Subject: Magnetic drilling machine for our pipe and plate crews

Hello,

Our crews drill and tap heavy steel on site, on pipelines, tanks and structural plate that can't go under a workshop drill. Please design a portable magnetic drilling machine with a brushless motor. It must sit on flat plate and lengthwise on pipe from DN 250 (273 mm outside diameter) upwards, always working from above.

It must stay clamped if the mains fails, and a knock must not release it. We need a pull of 20 kN on clean plate 25 mm thick. Operators switch the clamp by hand, without tools.

We use high-speed-steel annular cutters from 20 to 100 mm, at 20 to 30 m/min, plus twist drills and taps. The spindle needs a Morse taper 4 socket (DIN 228), and our cutters have 31.75 mm Weldon shanks. Give us at least 200 Nm at the slowest speed and 225 mm of feed. A 2 kN push on the cutter should take no more than 250 N at the hand. Coolant, carried on the machine, must reach the inside of the cutter and stop when the cutter lifts.

Supply is a 230 V, 16 A single-phase socket. The machine must stop if a cutter jams, and must not restart by itself after a power cut. Expect swarf, emulsion and rough handling.

It travels by crane hook or between two people: 85 kg at most. To fit our lockers it may be 500 mm wide and 900 mm high with the head down.

We expect to take 150 a year. This is a premium tool, so reliability comes before price, but we will compare offers.

You can assume an ordinary machine builder behind it: welding, turning, milling, grinding and gear cutting, with suppliers for forgings, castings of all kinds, extrusions, sheet metal, plastics, heat treatment, plating and electronics.

Regards,
Site Equipment Purchasing

**Design reasoning**

**What the cutter asks of the machine**

A 100 mm cutter at 20 to 30 m/min turns at 64 to 95 rpm, and a 20 mm one at 318 to 477 rpm. At one cutting speed the spindle therefore needs a range of 1 to 5, with the torque at the slow end. The normal push is 2 kN. An operator can lean harder on the wheel, so I size the load path for 3,750 N.

**Holding on to plate and to a 273 mm pipe**

An electromagnet lets go when the mains fails, so the clamp uses permanent magnets. A rigid base with two flat magnets wide enough to stand steadily on plate does not fit the pipe. With their centres 367 mm apart, the magnets' inner edges are 295 mm apart, and a 273 mm pipe passes between them untouched. So each magnet array swings on two 12 mm pins along the pipe. On DN 250 it has to lean in by about 66 degrees; its stop is at 120.

Each array holds five fixed discs, 48 by 25 mm, with five turning discs above them. Opposed, the pairs keep their flux inside; aligned, they drive it through the steel side walls into the work. A handle turns the middle disc, and gears turn the other four. A sprung pawl locks the handle until a separate lever is pressed about 15 mm, so a knock on the handle alone can't release the clamp.

The poles are 298 mm long and 20 mm wide, two to an array. At an estimated 1.6 T, the pull is 1.6² / (2 × 4π × 10⁻⁷) × 4 × 298 × 20 mm² = 24 kN. The spindle is 226 mm ahead of the arrays' middle. A 3,750 N push therefore tips the machine about the poles' rear ends with 3.75 × 0.375 = 1.4 kNm, against 24 × 0.149 = 3.6 kNm of hold.

**An arched base that stays light**

A bridge 24 mm thick joins the arrays, with its underside 165 mm above the plate. The crown of a 273 mm pipe comes up to about 119 mm. The bridge is notched at the front, because the spindle axis is only 38 mm ahead of its end and a 100 mm cutter needs 50. In aluminium it weighs about 6.6 kg. Steel would add over 12 kg and use up the whole 85 kg limit.

**Four speeds from one motor**

The motor runs at 11,700 rpm. One fixed ratio with electronic speed control would be simpler. But a ratio that gives 470 rpm turns the rotor's 1.74 Nm into only 43 Nm, far below 200. Two sliding double gears, each moved by its own knob, give 81, 122, 313 and 470 rpm, and the speed dial fills the gaps. In the lowest gear the ratio is 144, so 1.74 Nm becomes 250 Nm before losses. At 81 rpm that would take 2.1 kW at the rotor and 2.8 kW from the mains, too much for a 16 A socket. So the drive draws no more than 2.0 kW and lets the motor slow down under a heavy load.

The last mesh has 13 and 35 teeth of module 2 and carries 250 / 0.035 = 7.1 kN. The gears are therefore case-hardened 16MnCr5, and the output wheel has two keys. The spindle's thrust goes through a combined needle and thrust bearing at the nose, straight into the housing.

**A feed that stays where it is left**

Rolling guides would run more easily, but the head would drop unless it had a brake. I use a 60 degree dovetail between two rails. They are to be hard-anodised, but the model still gives them a plain finish. Six set screws press one rail on the slide until friction holds the head, at about 300 N of drag. The weight of head, extension and heaviest cutter has yet to be added up and must stay below that. At the top of the 255 mm stroke, 201 mm of the slide is still in the rails.

A 13-tooth pinion of module 1.5 drives the rack at a radius of 9.75 mm. With the hand 174 mm from the axis, 2,300 N of push and drag takes 2,300 × 9.75 / 174 = 129 N before friction.

**Coolant through the arbor**

The arbor has a Morse taper 4 above and a 31.75 mm bore below. Coolant falls from the tank at the top of the column to a standing ring, which seals on the arbor with two O-rings. Inside, a sprung plunger closes the way. The cutter's pilot pin lifts it and lets the coolant through. When the cutter leaves the work, the spring pushes the slug out and closes the seal.

**Making 150 a year**

- The frame and gearbox housing are sand-cast A356. Cores form column and switch bay in one casting and the gearbox in the other, and the pattern cost suits this number. They need draft, thick walls (8 mm in the frame, 6.5 mm in the gearbox) and stock on machined faces.
- The bridge, carriers and rails are sawn from extrusions and milled; most of a carrier's section is cut away between its cheeks.
- Magnet housings are milled from mild steel, with inside corners that suit a cutter.
- The gearbox's gears and shafts are turned, cut, hardened and ground, and need run-out beside the teeth.
- The motor housing, end cover and fan are moulded in glass-filled nylon. The small cable cover and the baffle are printed, which saves two moulds.
- The tank is rotationally moulded, with even walls and round corners.

Bearings, seals, magnets, the motor and its drive, switches, folding handles and fasteners are bought.

**Order of assembly**

The magnets are bonded into their housings and gears first, then the lids and handles go on. The arrays are pinned in their carriers, the carriers are screwed to the bridge, and the frame is bolted on top. The lifting eye follows, while its screw can still be reached through the open column. The head is built separately: spindle and bearings, gear train, cover, then motor. With the rails in place, the head slides in from above. Only then does the upper stop go in, through a 25 mm port in the column's inner wall. Feed shaft, panels, tank and arbor follow.

**Check against the brief**

The model that follows doesn't have the pipe chain, the extensions, the shackle and the seals on panels and mains switch called for below yet, and that holds up its release.

- **Plate and pipe:** the seat is met by geometry, on plate and on pipe from 273 mm. Short cutters and a 32 mm twist drill reach flat plate with the extensions in the box, as explained below. The hold on pipe is missed. The flat poles touch a pipe only near their inner edges, so the pull there is well below that on plate and needs its own test and limit. On DN 250 only cos 66° = 0.41 of it holds the machine down, so even 24 kN gives just 24 × 0.41 × 0.149 = 1.5 kNm against 1.4 kNm of push. A chain round the pipe, tensioned by hand, must add hold; its tension and anchors have to be worked out.
- **20 kN on 25 mm plate:** to be tested; 24 kN estimated.
- **Clamping without mains:** met, as permanent magnets need no current.
- **Knocks and switching by hand:** to be tested. A handle takes an estimated 110 N off the work.
- **Cutting speeds:** met, 25 m/min at 100 mm and 30 m/min at 20 mm. The selector reverses the motor for taps.
- **200 Nm:** met, with 250 Nm less a few per cent of gear losses. Three quarters of the mains power reaches the rotor, and I count 5% for the gears. Under 200 Nm the drive's limit then leaves 2,000 × 0.75 × 0.95 / 200 = 7.1 rad/s, or 68 rpm, which is still 21 m/min at 100 mm. The price is wear: I estimate only 120 to 190 hours at full torque in the lowest gear, which needs an endurance test. We must ask how many such hours the crews need; if it is more, the gears or bearings that set the limit must grow.
- **Taper and shank:** met, 31.267 mm at the gauge plane and 31.75 mm.
- **Feed of 225 mm:** met, 255 mm.
- **250 N at the hand:** to be tested. I expect 160 to 195 N on a greased slide and about 230 N on a dry one.
- **Coolant:** the path and shut-off are there; the flow is to be tested.
- **16 A socket:** to be tested. At 2,800 W the rectifier and capacitors would draw an estimated 18 to 21 A, too much for the plug and cord. The drive's limit of 2,000 W brings this down to about 21 × 2,000 / 2,800 = 15 A, and a 16 A fuse protects plug and cord. The current must be measured, because the power factor drops a little at the lower power. Above 16 A, the drive needs power factor correction.
- **Jamming and restart:** the drive has a torque limit and no-volt release; to be tested. In a sudden jam the limit can't absorb what the rotor stores, ½ × 0.00058 × 1,225² = 435 J. The peak load on gears and clamp must be worked out first, and may call for a slip clutch.
- **Swarf, emulsion and handling:** the spindle nose has a lip seal and a felt ring, and rod guards protect the panel. The panels and the mains switch have no seals against emulsion yet and must get them; then to be tested on site.
- **Size and mass:** size met, 439 mm wide and 775 mm high. The model's 73 kg leaves 85 − 73 = 12 kg for the chain, extensions and shackle, so the finished machine must be weighed.
- **Lifting:** to be tested, by crane hook and by hand. There are two folding handles and an eye bolt. A plain DIN 444 bolt has no lifting rating and takes a straight lift only, so this is a forged M10 one to DIN 580, rated for 230 kg straight and 170 kg at up to 45 degrees. The tank rises 55 mm above the frame's top, so the eye bolt sits on a steel post, 25 mm thick and 57 mm high, in a slot of the tank. An M10 screw from inside the column clamps the post with about 15 kN. Tipping it takes 15 × 12.5 = 188 Nm, and 85 kg pulling square to it gives 834 × 0.092 = 77 Nm. Eye, post and frame must still pass a proof load. A rated shackle in the box serves hooks too thick for the 25 mm ring.
- **Price:** not costed.

One more trade-off comes from the high arch. With the head down, the arbor's nose is still 106 mm above flat plate, so plate and large pipe need a long cutter or an extension. A Weldon extension comes in the box, bored through for coolant and a longer pilot pin. It reaches 105 mm below the arbor's nose, to 106 − 105 = 1 mm above the plate, so even a short cutter can use its whole depth. It must be tested for chatter with the 100 mm one. Twist drills sit in the spindle itself, 214 mm above the plate, and a standard 32 mm one reaches down only 334 − 117.5 = 216.5 mm. A Morse taper 4 extension socket therefore comes too. It holds the drill's taper below the spindle, which adds at least 117.5 mm of reach.

design.py (build123d, millimetres) builds the pieces and their assembly, and ends with product, the parts list, where each made piece names the folder of its shop programs. Its other words: bodies: what moves as one, the first standing still; joins: how the copies of a body hold; joints: a tree, each at 0 in the pose drawn; stops: copies that meet at the end of a range; loops: pins that close a linkage; couples: gears, screws, belts and cables; followers: pushed along until they touch; springs: their two ends; cables: drawn only; order: each copy with the way it comes from, and how far; show: about six seconds of the product at work; stands: false if it is held, hung or bolted down; mounted: what a wall, door or bench holds; carries: the load of its use; yearly: how many are made in a year; spec: the ratings, loads, sizes and flows of such a product. Part 1 of 4:

FILE: design.py
"""Brushless magnetic drill for pipe and plate: four speeds, Morse taper 4, 255 mm of feed."""
from functools import cache
from math import acos, asin, atan2, cos, degrees, dist, pi, radians, sin, sqrt, tan

from build123d import *

# Heights are counted from the work, with the head at its lowest.
# Machine screws and spokes are set with threadlocker, fittings with sealant, and gears, bearings and seals run in grease

# Base
BASE_LENGTH, BASE_TOP, BRIDGE_THICK, BRIDGE_HALF, EDGE_R = 376, 189, 24, 124, 3
WING_SLOPE, WING_LENGTH, WING_SCREWS = 30, 38, [(x, 24) for x in (-132, 0, 132)]
NOTCH_HALF, NOTCH_END, NOTCH_R = 104, -112, 70
BAR_IN, BAR_OUT, BAR_DEPTH, CHEEK_THICK, CHEEK_R, THROAT_R = 10, 54, 40, 20, 32, 44
PIVOT_Y, PIVOT_Z, PIVOT_D, PIVOT_BUSH_D = 183.5, 66, 12, 32  # seats on pipe from 240 mm

# Magnet arrays
ARRAY_LENGTH, ARRAY_WIDTH, ARRAY_TOP, POLE_LENGTH, POLE_HEIGHT = 332, 72, 78, 298, 8
LID_TOP, BOSS_LENGTH, BOSS_STEP, BOSS_TOP = 82, 70, 101, 107
SWIVEL = [-173.1, 120.6]  # outward and inward, until a pole meets the carrier
POLE_GAP = (32, 6.5)  # width, depth
FLUX_POCKET = (136, 163, 54)  # from, to, depth: it keeps the ends from shorting the poles
MAGNET_D, MAGNET_HEIGHT, MAGNET_PITCH, CUP_D = 48, 25, 54, 50
MAGNET_SPOTS = [(k * MAGNET_PITCH, 0) for k in range(-2, 3)]
FIXED_NORTH, TURNING_NORTH = 90, -90  # seen from above: from the array's length, toward the inner pole; from the gear's pin hole
WEB_HOLE_D, WEB_HOLES = 12, [(x + MAGNET_PITCH / 2, y) for x, y in MAGNET_SPOTS[:-1]]  # they part the webs between the bores, which would short the poles
MAGNET_GEAR = (1.5, 36, 0)  # module, teeth, shift
MAGNET_GEAR_Z, MAGNET_HUB_Z, PLUG_Z, GEAR_POCKET_WIDTH = (64, 72), 58.5, 72.3, 59
LID_SCREWS, LID_SCREW_Z = [(27, -25), (-27, 25), (27, 25)], 30
STEM_AF, SOCKET_AF, STEM_Z, TURN_STOP_R, TURN_STOP_D, JOURNAL_D, JOURNAL_Z = 10, 9.93, (60, 106), 18, 6, 22, 93
HANDLE_LENGTH, HANDLE_WIDTH, HANDLE_TOP = 150, 30, 127
OVERTRAVEL = 2  # the handle turns this far past its last notch, so that the pawl always drops in
LEVER_PIVOT, LEVER_PIN_D, LEVER_LENGTH, LEVER_WIDTH, LEVER_SWING = (-27, -30), 6, 80, 12, 11
PAWL_LENGTH, PAWL_ANGLE, PAWL_RAKE, PAWL_TOP, PAWL_SLOT = 32, 59, 0.1, 104.5, (-10.5, -3, 40)
LEVER_SPRING_X, LEVER_SPRING_Y, LEVER_SPRING_Z = 22, (-25.5, 2.5), 104

# Frame
FRAME_FRONT, FRAME_HALF, FRAME_TOP, FRAME_WALL, FRAME_CHAMFER, DRAFT = -92, 62, 671, 8, 11, 1.2
COLUMN_BACK, FOOT_PAD_X, FOOT_BACK, FOOT_TOP = -22, 150, 184, 205
FRAME_BACK = [(140, 170), (161, 288, 40), (161, 366, 30), (-5, 460, 48), (-5, 516, 30), (-21, 535, 30)]
SHELF_BACK, SHELF_Z, EAR_BACK, EAR_TOP = 78, (598, 606), 42, 622
BACK_HANDLE, BACK_HANDLE_D = [(143.5, 348), (128, 560, 45), (56, 604)], 34
HANDLE_RIB = [(100, 398), (121.5, 388, 11), (110.5, 547, 27), (88, 566), (122, 556), (140, 372)]
HANDLE_FOOT, HANDLE_BLEND = (141.5, 377), [(-2, -3, 24, 28), (-4, 3, 21.5, 20), (-9.5, 14, 19.5, 16)]  # along and over the frame's back; half length and width
FOOT_BOLTS = [(x, s * y) for x, y in ((-81, 41), (20, 30), (161, 50)) for s in (-1, 1)]
CHANNEL_FLOOR, CHANNEL_HALF, LAND_BACK, LAND_HALF = -72, 55, -61, 38
RAIL_BOTTOM, RAIL_SCREW_Y, GIB_ROOM = 216, 48.5, 0.5
RAIL_SCREWS = [253, 313, 373, 433, 538, 598]  # heights, also of the gib's set screws
RAIL_HOLES = [(z, RAIL_SCREW_Y) for z in RAIL_SCREWS] + [(z, -RAIL_SCREW_Y) for z in RAIL_SCREWS[:4]]
GIB_SCREW_X = -82.5
GIB_TOP_HOLES, GIB_TOP_SEAT = [(z, -RAIL_SCREW_Y) for z in (550, 591)], -26  # the slide hides the gib's top, so these screws come from behind
PARTITION_X, PARTITION_KNEE = (-20, -14), 430  # the wall between column and switch bay
GLAND_AT, FIXED_CLIP_AT, PORT_D = (10, 415), (-34, 385), 25  # in y and z on that wall; its plugged port gives way to the stop block
CORD_AT, PLUG_AT, EARTH_SPOTS = (148, 36, 230), (170, 290, 18.4), [(100, 10), (70, -10)]
EYE_X, EYE_Z, EYE_POST_D = -43, 728, 25  # the eye bolt's seat lies just above the tank
CARRY_SCREWS, CARRY_HINGE = [(x, 613) for x in (-56, -13, 30)], (-13, 72, 628)

# Control panel, in x and z
PANEL = [(-20, 204, 4), (123, 204, 4), (143, 290, 20), (143, 358, 16), (-20, 450, 23)]
PANEL_SEAT, PANEL_THICK = 58, 3
PANEL_FACE = PANEL_SEAT + PANEL_THICK
PANEL_SCREWS = [(-4.5, 417.5), (-10, 301), (-10, 212), (115.5, 212), (133.5, 293.5), (133.5, 352)]
GUARD_X, GUARD_Z, GUARD_D, GUARD_RISE, GUARD_R = (-1.5, 113.5), (224, 351), 8, 35, 12
DISPLAY, LAMP, DIAL, DIAL_D, KNOB_SCREW_Z = (31, 324), (12, 301), (31, 254), 42, 7.5
SELECTOR, FUSE, ROCKER = (87, 324), (87, 290), (87, 255)
BOARD_AT, BOARD_SIZE, BOARD_Y = (55, 288), (112, 128), 41
BOARD_HOLES = [(x, z) for x in (-50, 50) for z in (-58, 58)]
BOARD_TERMINALS = {"mains": (22, -54), "drive": (-38, -54), "panel": (30, 46)}
PANEL_PLUGS = {"supply": (-9, 21), "selector": (14, 21), "signals": (5, -20)}
RECTIFIER_AT, RECTIFIER_THICK, PANEL_BOARD_HOLES = (-13, -34.4), 7.5, [(-16, -10), (16, 10)]
PANEL_BOARD_AT, PANEL_BOARD_SIZE, PANEL_BOARD_Y = (31, 289), (44, 100), 47.4
PANEL_EARTHS, HEAD_EARTH = {-1: (68, 226), 1: (50, 378)}, (24, 532)

# Coolant tank
TANK_X, TANK_HALF, TANK_TOP, TANK_STEP, TANK_WALL = (-65, 77), 61.5, 726, (-18, 674), 3
FILLER_X, FILLER_D, FILLER_Z = 27.5, 50, (734, 747)
TANK_SCREWS, TANK_OUTLET, VALVE_Z = [(24, -36), (24, 36)], (54, 34), 580

# Feed
STROKE, FEED_X, FEED_Z = 255, -52, 498.5
FEED_PINION, FEED_FACE, RACK_WIDTH = (1.5, 13, 0.3), 34, 30
FEED_BLOCK_Z, FEED_BLOCK_Y, FEED_BUSHES = (477, 520), 36, [(28, 32), (16, 22)]
FEED_SPOT_D, FEED_SPOT_Y, FEED_FLOAT = 44, 60.5, 0.4  # hub and cap run on spot faces in the frame's sides
FEED_END = FEED_SPOT_Y + FEED_FLOAT / 2
SPOKE_ANGLES, SPOKE_CONE, SPOKE_ORIGIN, SPOKE_D = (-6, 114, 234), 24, 74.5, 12
SPOKE_SPAN, GRIP_SPAN = (5, 150), (40, 216)
SLIDE_FRONT, SLIDE_HALF, SLIDE_Z = -108, 57, (FOOT_TOP + 9.6, 542)
DOVETAIL_HALF, DOVETAIL_DEPTH, DOVETAIL_ANGLE = 35, 12, 60
SLIDE_BACK, SLIDE_FACE = FRAME_FRONT + DOVETAIL_DEPTH, FRAME_FRONT - 0.03
RACK_SCREWS, RACK_TEETH_Z, RACK_PAD = (223, 526), (231, 517), 10
STOP_AT, STOP_SIZE = (25, RACK_SCREWS[0]), (16, 14)  # y, z; square, length
CABLE_Y, CLIP_EYE = -21.5, (11, 6)  # the motor cable runs down the slide beside the rack; its place from a clip's screw
SLIDE_CLIPS = [(CABLE_Y - CLIP_EYE[0], z) for z in (250, 390, 530)]

# Head; x is counted from the motor's axis
MOTOR_X, SPINDLE = -190, (-36, 0)
BOX_HALF, BOX_CORNER, BOX_FLAT, BOX_WALL, FLUTE, BOLT_AT = 81, 65.5, 73, 6.5, 51, 59.5
BOX_APEX, BOX_RISE, BOX_FLOOR, SCOOP_Z, EAR_Z, BOX_TOP = 320, 0.55, 384, (464, 485), 500, 521.5
NECK_D, NECK_BOTTOM, DRIFT_WINDOW = 90, 251, (326.5, 37, 19)
STRUT = [(-20, 375), (-20, 290, 6), (90, 225), (90, 420)]
STRUT_WINDOW = [(10, 325, 14), (10, 305, 14), (120, 241), (120, 389)]
PLATE_Z, PLATE_SIZE, PLATE_X, PLATE_RIVETS = 492, (50, 30), -78.5, [(-20, 0), (20, 0)]
COVER_Z, AIR_FLOOR, AIR_WIDTH, GASKET = (522, 547), 536, 86, 0.6
MOTOR_ROWS = [(578, 70, 57), (690, 67.5, 54.5), (767, 65, 52.5)]  # height, half width, corner
MOTOR_WALL, MOULD_DRAFT, END_SCREW_AT, END_SCREW_Z = 3, 0.6, 46, 749
END_POST_Z = END_SCREW_Z - MOTOR_WALL
VENTS, VENT_PITCH, VENT_WIDTH, VENT_Z = 7, 8.8, 4.5, (695, 733)
CABLE_BOX_X, CABLE_BOX_HALF, CABLE_BOX_Z = (89, 104), 28, (551, 625)
STATOR_D, ROTOR_D, STACK_Z, FAN_Z, BAFFLE_Z = 110, 60, (595, 655), (549, 567), 571
MOTOR_SEAL_Z, MOTOR_BEARINGS_Z, MOTOR_RPM, FAN_SEAT_D = 532, (538, 674), 11700, 18
SPIGOT_D, SPIGOT_HEIGHT, STATOR_GRIP, CUP_SEAT_D = 9, 4, 0.1, 30.6  # four spigots centre the motor housing on the cover
DRIVE_SCREWS = [(0, -36), (0, 36)]

# Gears: module, driving teeth, driven teeth, shift of the driving gear
FIRST, FIRST_HELIX = (1, 11, 56, 0.3), 15
SECOND_SLOW, SECOND_FAST = (1.25, 14, 49, 0.3), (1.25, 33, 30, 0)
THIRD_SLOW, THIRD_FAST = (2, 12, 36, 0.4), (2, 16, 32, 0.1)
FINAL, FINAL_LEAD = (2, 13, 35, 0.3), 0.2  # the pinion's teeth lean by the angle that the shafts bend in a heavy cut
BACKLASH, GROOVE, GROOVE_D, POINTING = 0.1, 16, {1: 32, -1: 34}, 1.35  # a shaper's cutter or a 32 mm hob runs out in the groove; depth of the teeth's pointing, in modules
SECOND_FACES, THIRD_FACES, SHIFT = (7, 8), (9.5, 12), {1: 18, -1: 26}  # fast and slow; travel by the side of the knob, with neutral halfway
FIRST_Z, FINAL_Z, SECOND_Z, THIRD_Z, END_FLOAT = (508, 519), (386, 426), 392, 442, 0.5
SECOND_TOP, THIRD_TOP = SECOND_Z + sum(SECOND_FACES) + GROOVE + SHIFT[1], THIRD_Z + sum(THIRD_FACES) + GROOVE + SHIFT[-1]
FAST_TOP = SECOND_Z + SECOND_FACES[0] - 1  # the first shaft's large gear stays under the fork when the helix lifts that shaft by its end float
GROOVE_TOP = {1: SECOND_TOP - SECOND_FACES[1], -1: THIRD_TOP - THIRD_FACES[1]}
SECOND_D, THIRD_D, WHEEL_SEAT_D, OUTPUT_SEAT_D, OUTPUT_KEY, NEEDLE_D = 20, 22, 12, 24, 36, 13.99
SECOND_KEY, THIRD_KEY, NEEDLE_CUP = (6, 3.5, 45), (6, 3.5, 56), (20, 12)  # width, depth of the seat, length; diameter, length
KNOB_X, KNOB_Z, KNOB_BOSS_Y, KNOB_SEAT_Y, KNOB_D, KNOB_SPIGOT_D = 24, {-1: 438, 1: 420}, 84.5, 78, 44, 40
CRANK_R, CRANK_PIN_D, DETENT_Y, FORK_ROD, FORK_ROD_Z = 15, 5, 74, (37.5, 51.5), (379, 499)
KNOB_Y = (BOX_FLAT - BOX_WALL - 0.5, KNOB_SEAT_Y + 3, 94.5)  # inner face, rim, top
BALL_R, DETENT_SPRING = 18.9, (5.7, 17.4)  # radii in the knob
KNOB_SEAL_D, LEAD_IN = 36.5, 0.8
KNOB_SWING = {side: degrees(asin(travel / 2 / CRANK_R)) for side, travel in SHIFT.items()}

# Spindle and arbor
MT4_D, MT4_TAPER, MT4_DEPTH, MT4_LENGTH, TANG = 31.267, 19.254, 107, 117.5, (11.9, 24)  # Morse taper 4, DIN 228
NOSE_D, NOSE_Z, SPINDLE_SLOT = 52, (214, 262), (327, 30, 12.2)
THRUST_TOP, NEEDLE_TOP, FELT_TOP, NOSE_SEAL_D, SPINDLE_SEAL_Z, SPINDLE_BEARING_Z = 276, 294, 299, 68, 346, 354
ARBOR_Z, WELDON_D, WELDON_DEPTH = (106, 188), 31.75, 55  # side-lock bore for 1 1/4 inch Weldon shanks
ARBOR_SCREWS = [(-90, 120), (0, 120), (0, 144)]  # angle, height
RING_D, RING_BORE, RING_Z, RING_SEALS = 44, 34, (188.1, 208), (190.8, 203)
PORT_Z = 196  # the inlet lies higher, above the ring's lower seal
STOP_ROD_ANGLE, STOP_ROD_R, STOP_ROD_TOP, STOP_ROD_SEAT = 60, 42, 261, 2.8
ROD_SLOT, ROD_FLARE = (6, 12), (43.5, 7)  # in the neck: width, depth; radius where its flared mouth begins, depth
EJECTOR_Z, EJECTOR_AF, EJECTOR_TRAVEL = (164, 168, 171, 183, 189), 17, 55  # tip, valve face, guide, spring seat, top
EJECTOR_BORES = [(24, EJECTOR_Z[1]), (20, EJECTOR_Z[3] + EJECTOR_TRAVEL), (16, 285)]  # diameter, top: for seat, plunger and spring
EJECTOR_GROOVE = (25.2, 162.5, 163.8)  # diameter, from, to

SEAT, TIGHT, PINCH = 0.01, 0.01, 0.03  # a journal over its bearing's bore; a housing under the outer ring; a reamed hole under its pin
PITCH = {3: 0.5, 4: 0.7, 5: 0.8, 6: 1, 8: 1.25, 10: 1.5, 12: 1.75, 16: 1.5, 25: 1.5}
CUT = Mode.SUBTRACT


def polar(r, angle, about=(0, 0)):
    return about[0] + r * cos(radians(angle)), about[1] + r * sin(radians(angle))


def heading(a, b):
    return degrees(atan2(b[1] - a[1], b[0] - a[0]))


def pitch_r(module, count, helix=0):
    return module * count / 2 / cos(radians(helix))


def centres(pair, helix=0):
    return pitch_r(pair[0], pair[1] + pair[2], helix)


def corners(r):
    return [(r, r), (-r, r), (-r, -r), (r, -r)]


SHAFT_1 = polar(centres(FIRST, FIRST_HELIX), 67)
SHAFT_3 = polar(centres(FINAL), -35, SPINDLE)
SPAN = dist(SHAFT_1, SHAFT_3)
SPREAD = degrees(acos((centres(SECOND_SLOW) ** 2 + SPAN**2 - centres(THIRD_SLOW) ** 2) / (2 * centres(SECOND_SLOW) * SPAN)))
SHAFT_2 = polar(centres(SECOND_SLOW), heading(SHAFT_1, SHAFT_3) + SPREAD, SHAFT_1)
FORK_RODS = {side: (FORK_ROD[0], side * FORK_ROD[1]) for side in (-1, 1)}
DOWELS = [(-68, 48), (68, -48)]
WING = Pos(0, BRIDGE_HALF, BASE_TOP) * Rot(-WING_SLOPE, 0, 0)
PIVOT = tuple((WING.inverse() * Pos(0, PIVOT_Y, PIVOT_Z)).position)[1:]
RACK_GAPS = [FEED_Z + k * pi * FEED_PINION[0] for k in range(-56, 4)]
PITCH_LINE = FEED_X - FEED_PINION[0] * (FEED_PINION[1] / 2 + FEED_PINION[2])


# Sketches and features that many pieces share


def path(points, closed=False):
    """Lines through points (u, v); a third number rounds that corner."""
    spots, edges, ends = [Vector(p[0], p[1]) for p in points], [], []
    for k, p in enumerate(points):
        here = spots[k]
        if len(p) < 3:
            ends.append((here, here))
            continue
        back, on = (spots[k - 1] - here).normalized(), (spots[(k + 1) % len(spots)] - here).normalized()
        half = acos(back.dot(on)) / 2
        ends.append((here + back * (p[2] / tan(half)), here + on * (p[2] / tan(half))))
        edges.append(Edge.make_three_point_arc(ends[k][0], here + (back + on).normalized() * (p[2] / sin(half) - p[2]), ends[k][1]))
    edges += [Edge.make_line(a[1], b[0]) for a, b in zip(ends, ends[1:] + ends[:closed]) if (a[1] - b[0]).length > 1e-6]
    return Wire(edges)


def outline(points):
    face = Face(path(points, True))
    return face if face.normal_at().Z > 0 else -face


def rect(u0, u1, v0, v1, r=0):
    return outline([(u, v, r)[: 3 if r else 2] for u, v in ((u0, v0), (u1, v0), (u1, v1), (u0, v1))])


def slot(length, width, at=(0, 0), angle=0):
    return Pos(*at) * Rot(0, 0, angle) * rect(-length / 2, length / 2, -width / 2, width / 2, width / 2)


def disc(d, at=(0, 0)):
    return Pos(*at) * Face(Wire.make_circle(d / 2))


def hexagon(across):
    return outline([polar(across / sqrt(3), 60 * k) for k in range(6)])


def inset(face, by):
    return Face(face.outer_wire().offset_2d(-by))


def coved(face, r):
    """The face with its inside corners rounded for a cutter."""
    return inset(inset(face, -r), r)


def mirrored(half):
    """A whole outline from the half with positive u."""
    return half + [(-p[0], *p[1:]) for p in reversed(half)]


def cushion(half, corner, r=8):
    """The head's section: a square with bulging sides."""
    with BuildSketch() as section:
        with BuildLine():
            for k in range(4):
                ThreePointArc(polar(corner * sqrt(2), 90 * k - 45), polar(half, 90 * k), polar(corner * sqrt(2), 90 * k + 45))
        make_face()
        fillet(section.vertices(), r)
    return section.face()


def gear(module, count, shift, toward=0, helix=0):
    """Involute teeth of 20 degrees, one of them pointing toward that angle."""
    r, angle = pitch_r(module, count, helix), atan2(tan(radians(20)), cos(radians(helix)))
    base, tip, root = r * cos(angle), r + module * (1 + shift), r - module * (1.25 - shift)
    involute = lambda a: tan(a) - a
    half = lambda q: degrees((pi * r / count + 2 * module * shift * tan(angle) - BACKLASH) / (2 * r) + involute(angle) - involute(acos(min(base / q, 1))))
    low, step, edges = max(base, root), 360 / count, []
    for a in (toward + k * step for k in range(count)):
        for side in (-1, 1):
            edges.append(Edge.make_three_point_arc(*(polar(q, a + side * half(q)) for q in (low, 0.6 * low + 0.4 * tip, tip))))
            if root < low:
                edges.append(Edge.make_line(*(polar(q, a + side * half(q)) for q in (root, low))))
        edges.append(Edge.make_three_point_arc(*(polar(tip, a + side * half(tip)) for side in (-1, 0, 1))))
        edges.append(Edge.make_three_point_arc(*(polar(root, a + b) for b in (half(root), step / 2, step - half(root)))))
    return Face(Wire(edges))


def driving(pair, at, mate, helix=0):
    return gear(pair[0], pair[1], pair[3], heading(at, mate), helix)


def driven(pair, at, mate, helix=0):
    return gear(pair[0], pair[2], -pair[3], heading(at, mate) + 180 / pair[2], helix)


def twisted(face, a, b, r, helix):
    """Helical teeth from a to b, with that angle at radius r; the sketch lies halfway."""
    turn = degrees((b - a) * tan(radians(helix)) / r)
    add(Solid.extrude_linear_with_rotation(Pos(0, 0, a) * Rot(0, 0, -turn / 2) * face, (0, 0, a), (0, 0, b - a), turn))


def vees(plane, angles, start, end, depth):
    """Radial grooves of 90 degrees in a plane, between two radii."""
    with BuildPart(mode=Mode.PRIVATE) as groove:
        turned([(0, -depth), (depth, 0), (0, 0)], Pos(start, 0))
        pad(outline([(0, -depth), (depth, 0), (-depth, 0)]), start, end, Plane.YZ)
    add([plane * Rot(0, 0, angle) * groove.part for angle in angles], mode=CUT)


def pad(face, a, b, plane=Plane.XY, mode=Mode.ADD):
    """Extrudes a sketch from a to b along the plane's normal."""
    return extrude(plane.offset(a) * face, b - a, plane.z_dir, mode=mode)


def drawn(face, a, b, plane=Plane.XY, mode=Mode.ADD):
    """Like pad, but narrowing toward b by the moulds' draft."""
    start = plane.offset(a) * face
    start = start if b > a else -start
    extrude(start, abs(b - a), start.normal_at(), taper=MOULD_DRAFT, mode=mode)


def bosses(spots, d, a, b, plane=Plane.XY, mode=Mode.ADD):
    for spot in spots:
        drawn(disc(d, spot), a, b, plane, mode)

def drafted(face, *rises, mode=Mode.ADD):
    """A sketch in x and z, drawn out to both sides of the parting plane by (depth, taper) in turn."""
    with BuildPart() as body:
        top = Plane.XZ * face
        for depth, taper in rises:
            extrude(top, depth, (0, -1, 0), taper=taper)
            top = body.faces().sort_by(Axis.Y)[0]
        mirror(about=Plane.XZ)
    add(body.part, mode=mode)


def turned(profile, place=Location(), mode=Mode.ADD):
    """Revolves points (r, z) about z."""
    add(place * Solid.revolve(Plane.XZ * outline(profile), 360, Axis.Z), mode=mode)


def stepped(start, *steps, ends=0.5):
    """A shaft from height start, by (diameter, height where it ends), with chamfered ends; a third number ends that step as a cone."""
    points, z = [], start
    for d, top, *cone in steps:
        points, z = points + [(d / 2, z), ((cone or [d])[0] / 2, top)], top
    first, last = points[0][0], points[-1][0]
    turned([(0, start), (first - ends, start), (first, start + ends), *points[1:-1], (last, z - ends), (last - ends, z), (0, z)])


def holes(plane, spots, *steps):
    """Holes into a plane at each spot, by (diameter, depth)."""
    with Locations(plane), Locations(*spots):
        for d, depth in steps:
            Cylinder(d / 2, depth, align=(Align.CENTER, Align.CENTER, Align.MAX), mode=CUT)


def tapped(d, depth):
    return (d, depth), (d - PITCH[d], depth + 2 * PITCH[d])


def above(z):
    return Plane.XY.offset(z)


def below(z):
    return Plane((0, 0, z), (1, 0, 0), (0, 0, -1))


def flipped(spots):
    return [(u, -v) for u, v in spots]


def flank(side, y, x=0, z=0):
    """The plane that faces outward on the near (-1) or far (1) side; its u is x, its v is -side * z."""
    return Plane((x, side * y, z), (1, 0, 0), (0, side, 0))


def radial(angle, r, z):
    return Plane((*polar(r, angle), z), (0, 0, 1), (*polar(1, angle), 0))


def facing(angle, x, y, z):
    return Pos(x, y, z) * radial(angle, 0, 0).location

def keyway(width, to, z0, z1, angle=0):
    pad(Rot(0, 0, angle) * rect(0, to, -width / 2, width / 2), z0, z1, mode=CUT)


def key_seat(width, length, floor, z, angle=0):
    pad(slot(length, width), 0, width, radial(angle, floor, z), CUT)


ORIGIN = [(0, 0)]


# Base


def bridge_section():
    wing = lambda u, w: tuple((WING * Pos(0, u, w)).position)[1:]
    return mirrored([wing(0, 0), wing(WING_LENGTH, 0), wing(WING_LENGTH, -BRIDGE_THICK), wing(BRIDGE_THICK * tan(radians(WING_SLOPE / 2)), -BRIDGE_THICK)])


def make_bridge():
    end = BASE_LENGTH / 2
    with BuildPart() as bridge:
        pad(outline(bridge_section()), -end, end, Plane.YZ)
        half = [(NOTCH_HALF + 10, -end - 10), (NOTCH_HALF + 10, -end), (NOTCH_HALF, -end, 4), (NOTCH_HALF, NOTCH_END, NOTCH_R)]
        pad(outline([(p[1], p[0], *p[2:]) for p in mirrored(half)]), 0, BASE_TOP, mode=CUT)
        tops = [f for f in bridge.faces() if f.normal_at().Z > 0.8]
        fillet([e for f in tops for e in f.edges() if e.center().X < NOTCH_END + 1 or e.center().X > end - 1], EDGE_R)
        holes(above(BASE_TOP), FOOT_BOLTS, (8, BRIDGE_THICK))
        for turn in (0, 180):
            holes(Plane(Rot(0, 0, turn) * WING), WING_SCREWS, (17, 10), (11, BRIDGE_THICK))
    return bridge.part


def carrier_section():
    """Bar and cheek, along and square to the bridge's wing."""
    drop = -BAR_DEPTH - THROAT_R
    throat = (PIVOT[0] - sqrt((THROAT_R + CHEEK_R) ** 2 - (drop - PIVOT[1]) ** 2), drop)
    waist, hip = polar(CHEEK_R, heading(PIVOT, throat), PIVOT), polar(CHEEK_R, WING_SLOPE, PIVOT)
    with BuildSketch() as section:
        with BuildLine():
            Polyline((BAR_OUT, 0), (WING_LENGTH, 0), (WING_LENGTH, -BRIDGE_THICK), (BAR_IN, -BRIDGE_THICK), (BAR_IN, -BAR_DEPTH), (throat[0], -BAR_DEPTH))
            TangentArc((throat[0], -BAR_DEPTH), waist, tangent=(1, 0))
            ThreePointArc(waist, polar(CHEEK_R, -60, PIVOT), hip)
            TangentArc(hip, (BAR_OUT, 0), tangent=polar(1, WING_SLOPE + 90))
        make_face()
    return section.face()


def make_carrier():
    end = BASE_LENGTH / 2
    with BuildPart() as cheek:
        pad(carrier_section(), end - CHEEK_THICK, end, Plane.YZ)
        rim = [e for e in cheek.faces().sort_by(Axis.X)[-1].edges() if e.center().Y > WING_LENGTH + 1 or e.center().Z < 1 - BAR_DEPTH]
        fillet(rim, EDGE_R)  # the cheeks' inner edges stay square
    with BuildPart() as carrier:
        add(cheek.part)
        mirror(about=Plane.YZ)
        pad(outline([(BAR_OUT, 0), (WING_LENGTH, 0), (WING_LENGTH, -BRIDGE_THICK), (BAR_IN, -BRIDGE_THICK), (BAR_IN, -BAR_DEPTH), (BAR_OUT, -BAR_DEPTH)]), CHEEK_THICK - end, end - CHEEK_THICK, Plane.YZ)
        holes(above(-BRIDGE_THICK), WING_SCREWS, (10, BAR_DEPTH - BRIDGE_THICK))
        holes(Plane.YZ.offset(end), [PIVOT], (PIVOT_BUSH_D, BASE_LENGTH))
    return carrier.part


def make_pivot_bush():
    length, r = (BASE_LENGTH - ARRAY_LENGTH) / 2 - 0.2, PIVOT_BUSH_D / 2 + 0.02
    with BuildPart() as bush:
        stepped(0, (2 * r, length))
        holes(above(length), ORIGIN, (PIVOT_D + 0.05, length))
    return bush.part


def make_magnet_housing():
    end, half = ARRAY_LENGTH / 2, ARRAY_WIDTH / 2
    with BuildPart() as housing:
        pad(outline(mirrored([(POLE_LENGTH / 2, 0), (POLE_LENGTH / 2, POLE_HEIGHT), (end, POLE_HEIGHT), (end, ARRAY_TOP)])), -half, half, Plane.XZ)
        pad(rect(-end, end, -POLE_GAP[0] / 2, POLE_GAP[0] / 2), 0, POLE_GAP[1], mode=CUT)
        pad(slot(4 * MAGNET_PITCH + GEAR_POCKET_WIDTH, GEAR_POCKET_WIDTH), MAGNET_GEAR_Z[0], ARRAY_TOP, mode=CUT)
        for side in (-1, 1):
            pad(rect(side * FLUX_POCKET[0], side * FLUX_POCKET[1], -POLE_GAP[0] / 2, POLE_GAP[0] / 2, 9), 0, FLUX_POCKET[2], mode=CUT)
        holes(above(ARRAY_TOP), MAGNET_SPOTS, (CUP_D + 0.1, ARRAY_TOP - MAGNET_HUB_Z + MAGNET_HEIGHT), (MAGNET_D + 0.2, ARRAY_TOP - POLE_HEIGHT))
        holes(above(ARRAY_TOP), WEB_HOLES, (WEB_HOLE_D, ARRAY_TOP - POLE_HEIGHT))
        holes(below(0), flipped(LID_SCREWS), (10, LID_SCREW_Z), (5.5, MAGNET_GEAR_Z[0]))
        for angle in (0, 180):
            holes(radial(angle, end, PIVOT_Z), ORIGIN, (PIVOT_D - PINCH, 23))
    return housing.part


def make_magnet_lid():
    """A piece of its own, so that the magnets can go in."""
    half, end, hub = ARRAY_WIDTH / 2, BOSS_LENGTH / 2, HANDLE_WIDTH / 2 + 0.3
    pressed = lambda x: (x, LEVER_PIVOT[1] + (x - LEVER_PIVOT[0]) * tan(radians(LEVER_SWING)) + LEVER_WIDTH / 2 / cos(radians(LEVER_SWING)))
    with BuildPart() as lid:
        pad(rect(-POLE_LENGTH / 2, POLE_LENGTH / 2, -half, half), ARRAY_TOP, LID_TOP)
        pad(slot(4 * MAGNET_PITCH + GEAR_POCKET_WIDTH - 0.1, GEAR_POCKET_WIDTH - 0.1), PLUG_Z, ARRAY_TOP)
        pad(rect(-end, end, -half, half, 10), LID_TOP, BOSS_TOP)
        ledge = [(-40, -40), (40, -40), pressed(40), pressed(hub), (hub, hub, hub), (-hub, hub, hub), (-hub, -17), (-40, -17)]
        pad(outline(ledge), BOSS_STEP, BOSS_TOP, mode=CUT)
        pad(slot(100, PAWL_SLOT[2], (PAWL_SLOT[0], PAWL_SLOT[1] + PAWL_SLOT[2] / 2 - 50), 90), BOSS_STEP, PAWL_TOP, mode=CUT)
        holes(above(BOSS_STEP), ORIGIN, (JOURNAL_D, BOSS_STEP - JOURNAL_Z + 1), (13, BOSS_STEP))
        holes(above(BOSS_STEP), [LEVER_PIVOT], (LEVER_PIN_D - PINCH, BOSS_STEP))
        holes(below(PLUG_Z), flipped(LID_SCREWS), *tapped(5, 15))
        holes(flank(-1, half), [(LEVER_SPRING_X, LEVER_SPRING_Z)], (4, half + LEVER_SPRING_Y[1]))
        with BuildSketch(above(PLUG_Z)):
            SlotArc(Edge.make_circle(TURN_STOP_R, start_angle=180 - OVERTRAVEL, end_angle=360), TURN_STOP_D + 0.1)
        extrude(amount=4, mode=CUT)
    return lid.part


def make_magnet_gear():
    """Its cup is the journal of the magnet, which is bonded in on the bench with its north mark a quarter turn clockwise from the pin hole.
    The gears go in with their pin holes toward the handle's tip: each magnet then lies across the poles and opposes the fixed one under it."""
    rim = MAGNET_HUB_Z - MAGNET_HEIGHT + 1
    with BuildPart() as wheel:
        stepped(rim, (CUP_D, MAGNET_GEAR_Z[1]), ends=0.4)
        pad(gear(*MAGNET_GEAR), *MAGNET_GEAR_Z)
        holes(below(rim), ORIGIN, (MAGNET_D + 0.2, MAGNET_HUB_Z - rim))
        pad(hexagon(SOCKET_AF), MAGNET_HUB_Z, MAGNET_GEAR_Z[1], mode=CUT)
        holes(above(MAGNET_GEAR_Z[1]), [(TURN_STOP_R, 0)], (TURN_STOP_D - PINCH, 20))
    return wheel.part


def make_magnet_stem():
    with BuildPart() as stem:
        pad(hexagon(STEM_AF), *STEM_Z)
    return stem.part


PAWL = Pos(*LEVER_PIVOT) * Rot(0, 0, PAWL_ANGLE)


def make_magnet_handle():
    r = HANDLE_WIDTH / 2
    with BuildPart() as handle:
        pad(disc(HANDLE_WIDTH), BOSS_STEP + 0.2, BOSS_TOP + 0.2)
        notch = outline([(PAWL_LENGTH - 12, 0), (PAWL_LENGTH + 0.1, 0, 1.6), (PAWL_LENGTH + 0.1 - 12 * PAWL_RAKE, 12), (PAWL_LENGTH - 12, 12)])
        for turn in range(0, 360, 90):  # ratchet, raked so that its load runs through the lever's pin
            pad(Rot(0, 0, turn) * PAWL * notch, BOSS_STEP, BOSS_TOP + 0.2, mode=CUT)
        pad(outline([(-r, -r, r), (HANDLE_LENGTH, -r), (HANDLE_LENGTH, r), (-r, r, r)]), BOSS_TOP + 0.2, HANDLE_TOP)
        pad(disc(JOURNAL_D - 0.06), JOURNAL_Z, BOSS_STEP + 0.2)
        pad(hexagon(SOCKET_AF), JOURNAL_Z, STEM_Z[1], mode=CUT)
        holes(below(JOURNAL_Z), ORIGIN, (9.9, 18))
    return handle.part


def make_release_lever():
    (x, y), r = LEVER_PIVOT, LEVER_WIDTH / 2
    with BuildPart() as lever:
        arm = outline([(x - r, y - r, r), (x + LEVER_LENGTH, y - r), (x + LEVER_LENGTH, y + r), (x - r, y + r, r)])
        pawl = PAWL * outline([(0, 0), (PAWL_LENGTH, 0, 2), (PAWL_LENGTH - 5 * PAWL_RAKE, 5, 1), (0, 5)])
        pad(arm, BOSS_STEP, BOSS_TOP - 0.2)
        pad(coved((arm + pawl).faces()[0], 2.2), BOSS_STEP, PAWL_TOP - 0.2)
        holes(below(BOSS_STEP), flipped([LEVER_PIVOT]), (LEVER_PIN_D + 0.1, 4))
        holes(flank(1, y + r), [(LEVER_SPRING_X, -LEVER_SPRING_Z)], (4, y + r - LEVER_SPRING_Y[0]))
    return lever.part


def make_lever_spring():
    return tube(3.6, 2.7, LEVER_SPRING_Y[1] - LEVER_SPRING_Y[0])


# Frame


@cache
def frame_casting():
    """The frame's outside, with stock on its front, top and foot."""
    front, bottom, top = FRAME_FRONT - 2, BASE_TOP - 2, FRAME_TOP + 2
    flat, taper = FRAME_HALF - FRAME_CHAMFER, (FRAME_HALF, DRAFT)
    with BuildPart() as frame:
        drafted(outline([(-130, 170), *FRAME_BACK, (FRAME_BACK[-1][0], 700), (-130, 700)]), (flat, DRAFT), (FRAME_CHAMFER, 45))
        drafted(rect(front - 1, 200, bottom - 1, SHELF_Z[1]), taper, mode=Mode.INTERSECT)
        drafted(outline([(front - 1, 596), (COLUMN_BACK + 1, 596), (COLUMN_BACK + 1, top + 1), (front - 1, top + 1)]), taper)
        drafted(outline([(front - 1, bottom - 1), (FOOT_BACK + 1, bottom - 1), (FOOT_BACK + 1, FOOT_TOP + 3), (front - 1, FOOT_TOP + 3)]), taper)
        for side in (-1, 1):
            pad(outline([(FOOT_BACK - 16, side * 63), (FOOT_BACK + 2, side * 45), (FOOT_BACK + 2, side * 63)]), bottom - 2, FOOT_TOP + 4, mode=CUT)
        with BuildSketch(Plane.XZ * Plane((*BACK_HANDLE[0], 0), (0, 0, 1), (*polar(1, heading(*BACK_HANDLE[:2])), 0)).location):
            Circle(BACK_HANDLE_D / 2)
        sweep(path=Plane.XZ * path(BACK_HANDLE))
        back = Plane(Pos(HANDLE_FOOT[0], 0, HANDLE_FOOT[1]) * Rot(0, 180 - heading(*FRAME_BACK[2:4]), 0))
        for along, over, *size in HANDLE_BLEND:
            with BuildSketch(back * Pos(along, 0, over)):
                Ellipse(*size)
        loft()
        drafted(outline(HANDLE_RIB), (2, 5), (1, 45))
        drafted(rect(COLUMN_BACK - 4, 56, 586, SHELF_Z[0] + 2), (12, 5))
        pad(rect(COLUMN_BACK + 2, 100, -60, 60), SHELF_Z[1], top, mode=CUT)
        shelf = [(COLUMN_BACK - 4, -58), (SHELF_BACK, -58, 36), (SHELF_BACK, 58, 36), (COLUMN_BACK - 4, 58)]
        with BuildPart():
            pad(outline(shelf), SHELF_Z[0] - 1, SHELF_Z[1])
            drafted(rect(-40, 100, SHELF_Z[0] - 1, 640), taper, mode=Mode.INTERSECT)
        for side in (-1, 1):
            pad(rect(COLUMN_BACK - 12, EAR_BACK, SHELF_Z[0] + 4, EAR_TOP, 3), side * CHANNEL_HALF, side * FRAME_HALF, Plane.XZ)
    return frame.part


@cache
def frame_hollow():
    """The two rooms: the column, open to the front, and the switch bay with its windows."""
    inner = FRAME_HALF - FRAME_WALL
    with BuildPart() as hollow:
        back = inset(outline([(-130, 170), *FRAME_BACK, (FRAME_BACK[-1][0], 700), (-130, 700)]), FRAME_WALL + 1)
        drafted(back, (inner - 6, 1), (6, 45))
        pad(rect(LAND_BACK, 200, FOOT_TOP, FRAME_TOP - 22), -70, 70, Plane.XZ, Mode.INTERSECT)
        pad(rect(FRAME_FRONT - 4, LAND_BACK + 4, -LAND_HALF, LAND_HALF), FOOT_TOP, FRAME_TOP + 4)
        pad(rect(FRAME_FRONT - 4, CHANNEL_FLOOR - 3, -CHANNEL_HALF + 3, CHANNEL_HALF - 3), FOOT_TOP + 3, FRAME_TOP + 4)
        for y0, y1 in ((-FRAME_HALF, -FEED_BLOCK_Y), (FEED_BLOCK_Y, FRAME_HALF)):
            pad(rect(CHANNEL_FLOOR - 3, FEED_X + 20, y0, y1), *FEED_BLOCK_Z, mode=CUT)
        (front, rear), knee = PARTITION_X, PARTITION_KNEE
        pad(outline([(front, BASE_TOP), (rear, BASE_TOP), (rear, knee - 2.5, 6), (rear + 24, knee + 21.5), (front + 24, knee + 24), (front, knee, 12)]), -70, 70, Plane.XZ, CUT)
        for z, y in GIB_TOP_HOLES:
            pad(rect(-70, y + 7, z - 7, z + 7, 5), LAND_BACK - 1, 0, Plane.YZ, CUT)
        lug = rect(CHANNEL_FLOOR - 3, SLIDE_BACK + STOP_SIZE[1], STOP_AT[0] - 7, FEED_BLOCK_Y)  # it ends the stroke
        pad(lug, STOP_AT[1] + STOP_SIZE[0] / 2 + STROKE, FEED_BLOCK_Z[1], mode=CUT)
        with BuildSketch(Plane.XZ):
            add(inset(outline([(*p[:2], max(p[2], 12)) for p in PANEL]), 9))
        extrude(amount=FRAME_HALF + 1, both=True)
        for side in (-1, 1):
            holes(flank(side, FRAME_HALF + 1), [(x, -side * z) for x, z in PANEL_SCREWS], (15, 17))
    return hollow.part


PANEL_RECESS = inset(outline(PANEL), -0.5)
CHANNEL = rect(-CHANNEL_HALF, CHANNEL_HALF, FOOT_TOP, FRAME_TOP + 30, 5.5)


def make_frame():
    with BuildPart() as frame:
        add(frame_casting())
        pad(rect(FRAME_FRONT, 200, -70, 70), BASE_TOP, FRAME_TOP, mode=Mode.INTERSECT)
        add(frame_hollow(), mode=CUT)
        pad(CHANNEL, FRAME_FRONT, CHANNEL_FLOOR, Plane.YZ, CUT)
        pad(rect(FOOT_PAD_X, 200, -70, 70), FOOT_TOP, FOOT_TOP + 10, mode=CUT)
        holes(above(FOOT_TOP), FOOT_BOLTS, (9, FOOT_TOP - BASE_TOP))
        holes(radial(180, -CHANNEL_FLOOR, 0), RAIL_HOLES, (5, LAND_BACK - CHANNEL_FLOOR + 1))
        holes(radial(0, GIB_TOP_SEAT + 10, 0), flipped(GIB_TOP_HOLES), (10, 10), (6, GIB_TOP_SEAT + 10 - CHANNEL_FLOOR))
        for spot, d in ((GLAND_AT, 16), (FIXED_CLIP_AT, 4), (STOP_AT, PORT_D)):
            holes(facing(180, PARTITION_X[0], *spot), ORIGIN, (d, PARTITION_X[1] - PARTITION_X[0]))
        holes(flank(-1, FRAME_HALF), [(GIB_SCREW_X, z) for z in RAIL_SCREWS], (5, FRAME_HALF - CHANNEL_HALF))
        for side, (_, seat) in zip((-1, 1), FEED_BUSHES):
            spots = lambda points: [(x, -side * z) for x, z in points]
            pad(PANEL_RECESS, -side * PANEL_SEAT, -side * FRAME_HALF, Plane.XZ, CUT)
            holes(flank(side, PANEL_SEAT), spots(PANEL_SCREWS), (4, 14))
            holes(flank(side, FRAME_HALF), spots(CARRY_SCREWS), (5, 9))
            holes(flank(side, FRAME_HALF), spots([(FEED_X, FEED_Z)]), (FEED_SPOT_D, FRAME_HALF - FEED_SPOT_Y), (seat, FRAME_HALF))
        holes(above(FRAME_TOP), [(EYE_X, 0)], (11, 22))
        holes(above(SHELF_Z[1]), TANK_SCREWS, (5.5, 10))
        holes(above(SHELF_Z[1]), [TANK_OUTLET], (20, 30))
        holes(facing(0, CORD_AT[0] + 10, *CORD_AT[1:]), ORIGIN, (22, 10), (16, 23))
        holes(above(FOOT_TOP), EARTH_SPOTS, (4, FOOT_TOP - BASE_TOP))
    return frame.part


def rail_section(side, stock=0):
    """The fixed rail (1) or the gib (-1), which has room to back off; stock lies on front, flank and seat."""
    front, seat, ledge, back = FRAME_FRONT - stock, CHANNEL_FLOOR + stock, SLIDE_BACK + 0.5, CHANNEL_HALF - GIB_ROOM * (side < 0)
    slope = lambda x: (x, DOVETAIL_HALF + 0.03 - stock + (x - FRAME_FRONT) / tan(radians(DOVETAIL_ANGLE)))
    points = [(front, back), slope(front), slope(ledge), (ledge, LAND_HALF), (seat, LAND_HALF), (seat, back)]
    return [(x, side * y) for x, y in points]


def make_fixed_rail():
    with BuildPart() as rail:
        pad(outline(rail_section(1)), RAIL_BOTTOM, FRAME_TOP)
        holes(radial(180, -FRAME_FRONT, 0), RAIL_HOLES[:6], (9, 6), (5.5, 20))
    return rail.part


def make_gib_rail():
    with BuildPart() as rail:
        pad(outline(rail_section(-1)), RAIL_BOTTOM, FRAME_TOP)
        holes(radial(180, -FRAME_FRONT, 0), RAIL_HOLES[6:], (9.5, 6), (6, 20))
        holes(radial(0, CHANNEL_FLOOR, 0), flipped(GIB_TOP_HOLES), *tapped(5, 15.5))
        holes(radial(180, -FRAME_FRONT, 0), GIB_TOP_HOLES[1:], (5 - PITCH[5], 20))
    return rail.part


SPOKES = [Rot(0, 0, a) * Pos(0, 0, SPOKE_ORIGIN) * Rot(0, 90 - SPOKE_CONE, 0) for a in SPOKE_ANGLES]

def make_feed_shaft():
    (near, _), (far, _), end = *FEED_BUSHES, FEED_END
    with BuildPart() as shaft:
        stepped(-end, (far - 0.05, FEED_BLOCK_Y - 1), (near - 0.05, end + 1))
        pad(gear(*FEED_PINION, 180), -FEED_FACE / 2, FEED_FACE / 2)
        turned([(0, end), (21.5, end), (21.5, 72), (13.5, 93), (0, 93)])
        holes(below(-end), ORIGIN, *tapped(8, 16))
        for spoke in SPOKES:
            holes(Plane(spoke).offset(24), ORIGIN, *tapped(SPOKE_D, 24 - SPOKE_SPAN[0] + 1))
    return shaft.part


def make_feed_cap():
    with BuildPart() as cap:
        turned([(4.25, 0), (18, 0), (18, 2), (13, 4), (4.25, 4)])
    return cap.part


def make_spoke():
    with BuildPart() as spoke:
        stepped(SPOKE_SPAN[0], (SPOKE_D, SPOKE_SPAN[1]), ends=1)
    return spoke.part


def make_grip():
    start, end = GRIP_SPAN
    with BuildPart() as grip:
        turned([(0, start), (8.5, start), (10.5, start + 55, 400), (16.5, end - 34, 60), (15, end, 14), (0, end)])
        holes(below(start), ORIGIN, (SPOKE_D - 0.1, SPOKE_SPAN[1] - start + 2))
    return grip.part

def make_rack():
    module = FEED_PINION[0]
    step, lean = pi * module, tan(radians(20))
    gap = lambda depth: step / 4 + BACKLASH / 2 - depth * module * lean
    with BuildPart() as rack:
        pad(rect(SLIDE_BACK, SLIDE_BACK + RACK_PAD, -RACK_WIDTH / 2, RACK_WIDTH / 2), RACK_SCREWS[0] - 8, RACK_SCREWS[1] + 8)
        pad(rect(SLIDE_BACK, PITCH_LINE + module, -RACK_WIDTH / 2, RACK_WIDTH / 2), *RACK_TEETH_Z)
        with BuildSketch(Plane.XZ):
            with Locations(*[(PITCH_LINE, z) for z in RACK_GAPS]):
                add(outline([(module, -gap(-1)), (module, gap(-1)), (-1.25 * module, gap(1.25)), (-1.25 * module, -gap(1.25))]))
        extrude(amount=RACK_WIDTH, both=True, mode=CUT)
        holes(radial(0, SLIDE_BACK + RACK_PAD, 0), [(z, 0) for z in RACK_SCREWS], (8.4, RACK_PAD))
    return rack.part


def make_stop_block():
    half, length = STOP_SIZE[0] / 2, STOP_SIZE[1]
    with BuildPart() as block:
        pad(rect(-half, half, -half, half), 0, length)
        holes(above(length), ORIGIN, (8.4, length))
    return block.part


def panel_blank():
    pad(outline(PANEL), 0, PANEL_THICK)
    holes(above(PANEL_THICK), PANEL_SCREWS, (4.5, PANEL_THICK))


DIAL_TICKS = [(polar(DIAL_D / 2 - 4, a, DIAL), polar(DIAL_D / 2 - 1, a, DIAL)) for a in range(-60, 241, 10)]
GUARD_FEET = [(x, z) for x in GUARD_X for z in GUARD_Z]
PANEL_POSTS = [(PANEL_BOARD_AT[0] + x, PANEL_BOARD_AT[1] + z) for x, z in PANEL_BOARD_HOLES]


def make_front_panel():
    top = above(PANEL_THICK)
    with BuildPart() as panel:
        panel_blank()
        for spots, d in ((GUARD_FEET, 4.5), (PANEL_POSTS, 4.2), ([PANEL_EARTHS[-1]], 7.1), ([SELECTOR], 22.3), ([FUSE], 15.2), ([DIAL], 7.3), ([LAMP], 3.2)):
            holes(top, spots, (d, PANEL_THICK))
        pad(Pos(*ROCKER) * rect(-11, 11, -15, 15), 0, PANEL_THICK, mode=CUT)
        pad(Pos(*DISPLAY) * rect(-19, 19, -10, 10), 0, PANEL_THICK, mode=CUT)
        with BuildSketch(top):
            for a, b in DIAL_TICKS:
                add(slot(dist(a, b), 0.2, ((a[0] + b[0]) / 2, (a[1] + b[1]) / 2), heading(a, b)))
        extrude(amount=-0.3, mode=CUT)
    return panel.part


BOARD_POSTS = [(BOARD_AT[0] + x, BOARD_AT[1] + z) for x, z in BOARD_HOLES]
RECTIFIER_SCREW = (BOARD_AT[0] + RECTIFIER_AT[0], BOARD_AT[1] + RECTIFIER_AT[1])


def make_rear_panel():
    with BuildPart() as panel:
        panel_blank()
        holes(above(PANEL_THICK), [*BOARD_POSTS, RECTIFIER_SCREW], (4.2, PANEL_THICK))
        holes(above(PANEL_THICK), [PANEL_EARTHS[1]], (7.1, PANEL_THICK))
    return panel.part


def make_guard():
    span = GUARD_Z[1] - GUARD_Z[0]
    with BuildPart() as guard:
        with BuildSketch():
            Circle(GUARD_D / 2)
        sweep(path=Plane.YZ * path([(0, 0), (0, GUARD_RISE, GUARD_R), (span, GUARD_RISE, GUARD_R), (span, 0)]))
        holes(below(0), [(0, 0), (0, -span)], *tapped(4, 10))
    return guard.part


def make_speed_knob():
    with BuildPart() as knob:
        pad(disc(25), 0, 14)
        chamfer(knob.edges().sort_by(Axis.Z)[-1], 1)
        holes(above(14), [polar(16.3, 45 * k + 22.5) for k in range(8)], (10, 14))
        holes(above(14), ORIGIN, (16, 0.5))
        pad(slot(10, 1.2, (0, 12), 90), 13.5, 14, mode=CUT)
        holes(below(0), ORIGIN, (14, 4))
        holes(below(0), ORIGIN, (6.05, 11))  # 6 mm D shaft
        holes(radial(270, 12.5, KNOB_SCREW_Z), ORIGIN, (3, 12.5))
    return knob.part


def make_control_board():
    (w, h) = BOARD_SIZE
    with BuildPart() as board:
        pad(rect(-w / 2, w / 2, -h / 2, h / 2), 0, 1.6)
        holes(above(1.6), BOARD_HOLES, (3.2, 1.6))
    return board.part


def make_panel_board():
    (w, h) = PANEL_BOARD_SIZE
    with BuildPart() as board:
        pad(rect(-w / 2, w / 2, -h / 2, h / 2), 0, 1.6)
        holes(above(1.6), PANEL_BOARD_HOLES, (3.2, 1.6))
    return board.part


@cache
def tank_body(wall):
    """The tank's outside, or with a wall its inside."""
    (front, back), bottom = TANK_X, SHELF_Z[1] + wall
    half = [(14, EYE_X + 14, 13), (14, front + 7, 6.5), (24, front + 7, 6), (31, front, 6.5), (TANK_HALF, front, 8), (TANK_HALF, back, 35)]
    plan = outline([(x, y, r) for y, x, r in mirrored(half)])
    with BuildPart() as ears:  # room for the frame's ears
        for side in (-1, 1):
            pad(rect(-90, EAR_BACK + 2 + wall, 580, EAR_TOP + 2 + wall), side * (CHANNEL_HALF - 1 - wall), side * 80, Plane.XZ)
        fillet(ears.edges(), 1.5 + wall)
    with BuildPart() as body:
        pad(inset(plan, wall) if wall else plan, bottom, TANK_TOP - wall)
        fillet(body.faces().sort_by(Axis.Z)[-1].edges(), 6 - wall)
        pad(rect(-90, TANK_STEP[0] + wall, 580, TANK_STEP[1] + wall, 4 + wall), -70, 70, Plane.XZ, CUT)
        add(ears.part, mode=CUT)
        neck, roof, rim = FILLER_D / 2 - wall, TANK_TOP - wall, FILLER_Z[1] - wall
        turned([(0, roof - 5), (neck + 10, roof - 5), (neck + 10, roof), (neck, roof, 4 + wall), (neck, rim), (0, rim)], Pos(FILLER_X, 0))
        for spot, d in [*((spot, 9) for spot in TANK_SCREWS), (TANK_OUTLET, 17)]:  # pockets for the inserts
            r, top = d / 2 + wall, bottom + 10
            turned([(0, SHELF_Z[1]), (r, SHELF_Z[1]), (r, top, wall) if wall else (r, top), (0, top)], Pos(*spot), CUT)
    return body.part


def make_tank():
    with BuildPart() as tank:
        add(tank_body(0))
        add(tank_body(TANK_WALL), mode=CUT)
        holes(above(FILLER_Z[1]), [(FILLER_X, 0)], (FILLER_D - 2 * TANK_WALL - 4, 5))
        holes(below(SHELF_Z[1]), flipped([TANK_OUTLET]), (8, 15))
    return tank.part


# Head


def box_section(wall=0):
    """The gearbox below its bolt ears: flat sides and a flute at each corner."""
    with BuildSketch() as section:
        add(cushion(BOX_HALF - wall, BOX_CORNER - wall * 0.8))
        for sx, sy in corners(1):
            flute = [(FLUTE - wall, FLUTE - wall, 8 + wall), (100, FLUTE - wall), (100, 100), (FLUTE - wall - 2, 100)]
            add(outline([(sx * p[0], sy * p[1], *p[2:]) for p in flute]), mode=CUT)
        if wall:
            Rectangle(200, 2 * (BOX_FLAT - wall), mode=Mode.INTERSECT)
        fillet([v for v in section.vertices() if max(abs(v.X), abs(v.Y)) > 61 and min(abs(v.X), abs(v.Y)) > 40], 4)
    return section.face()
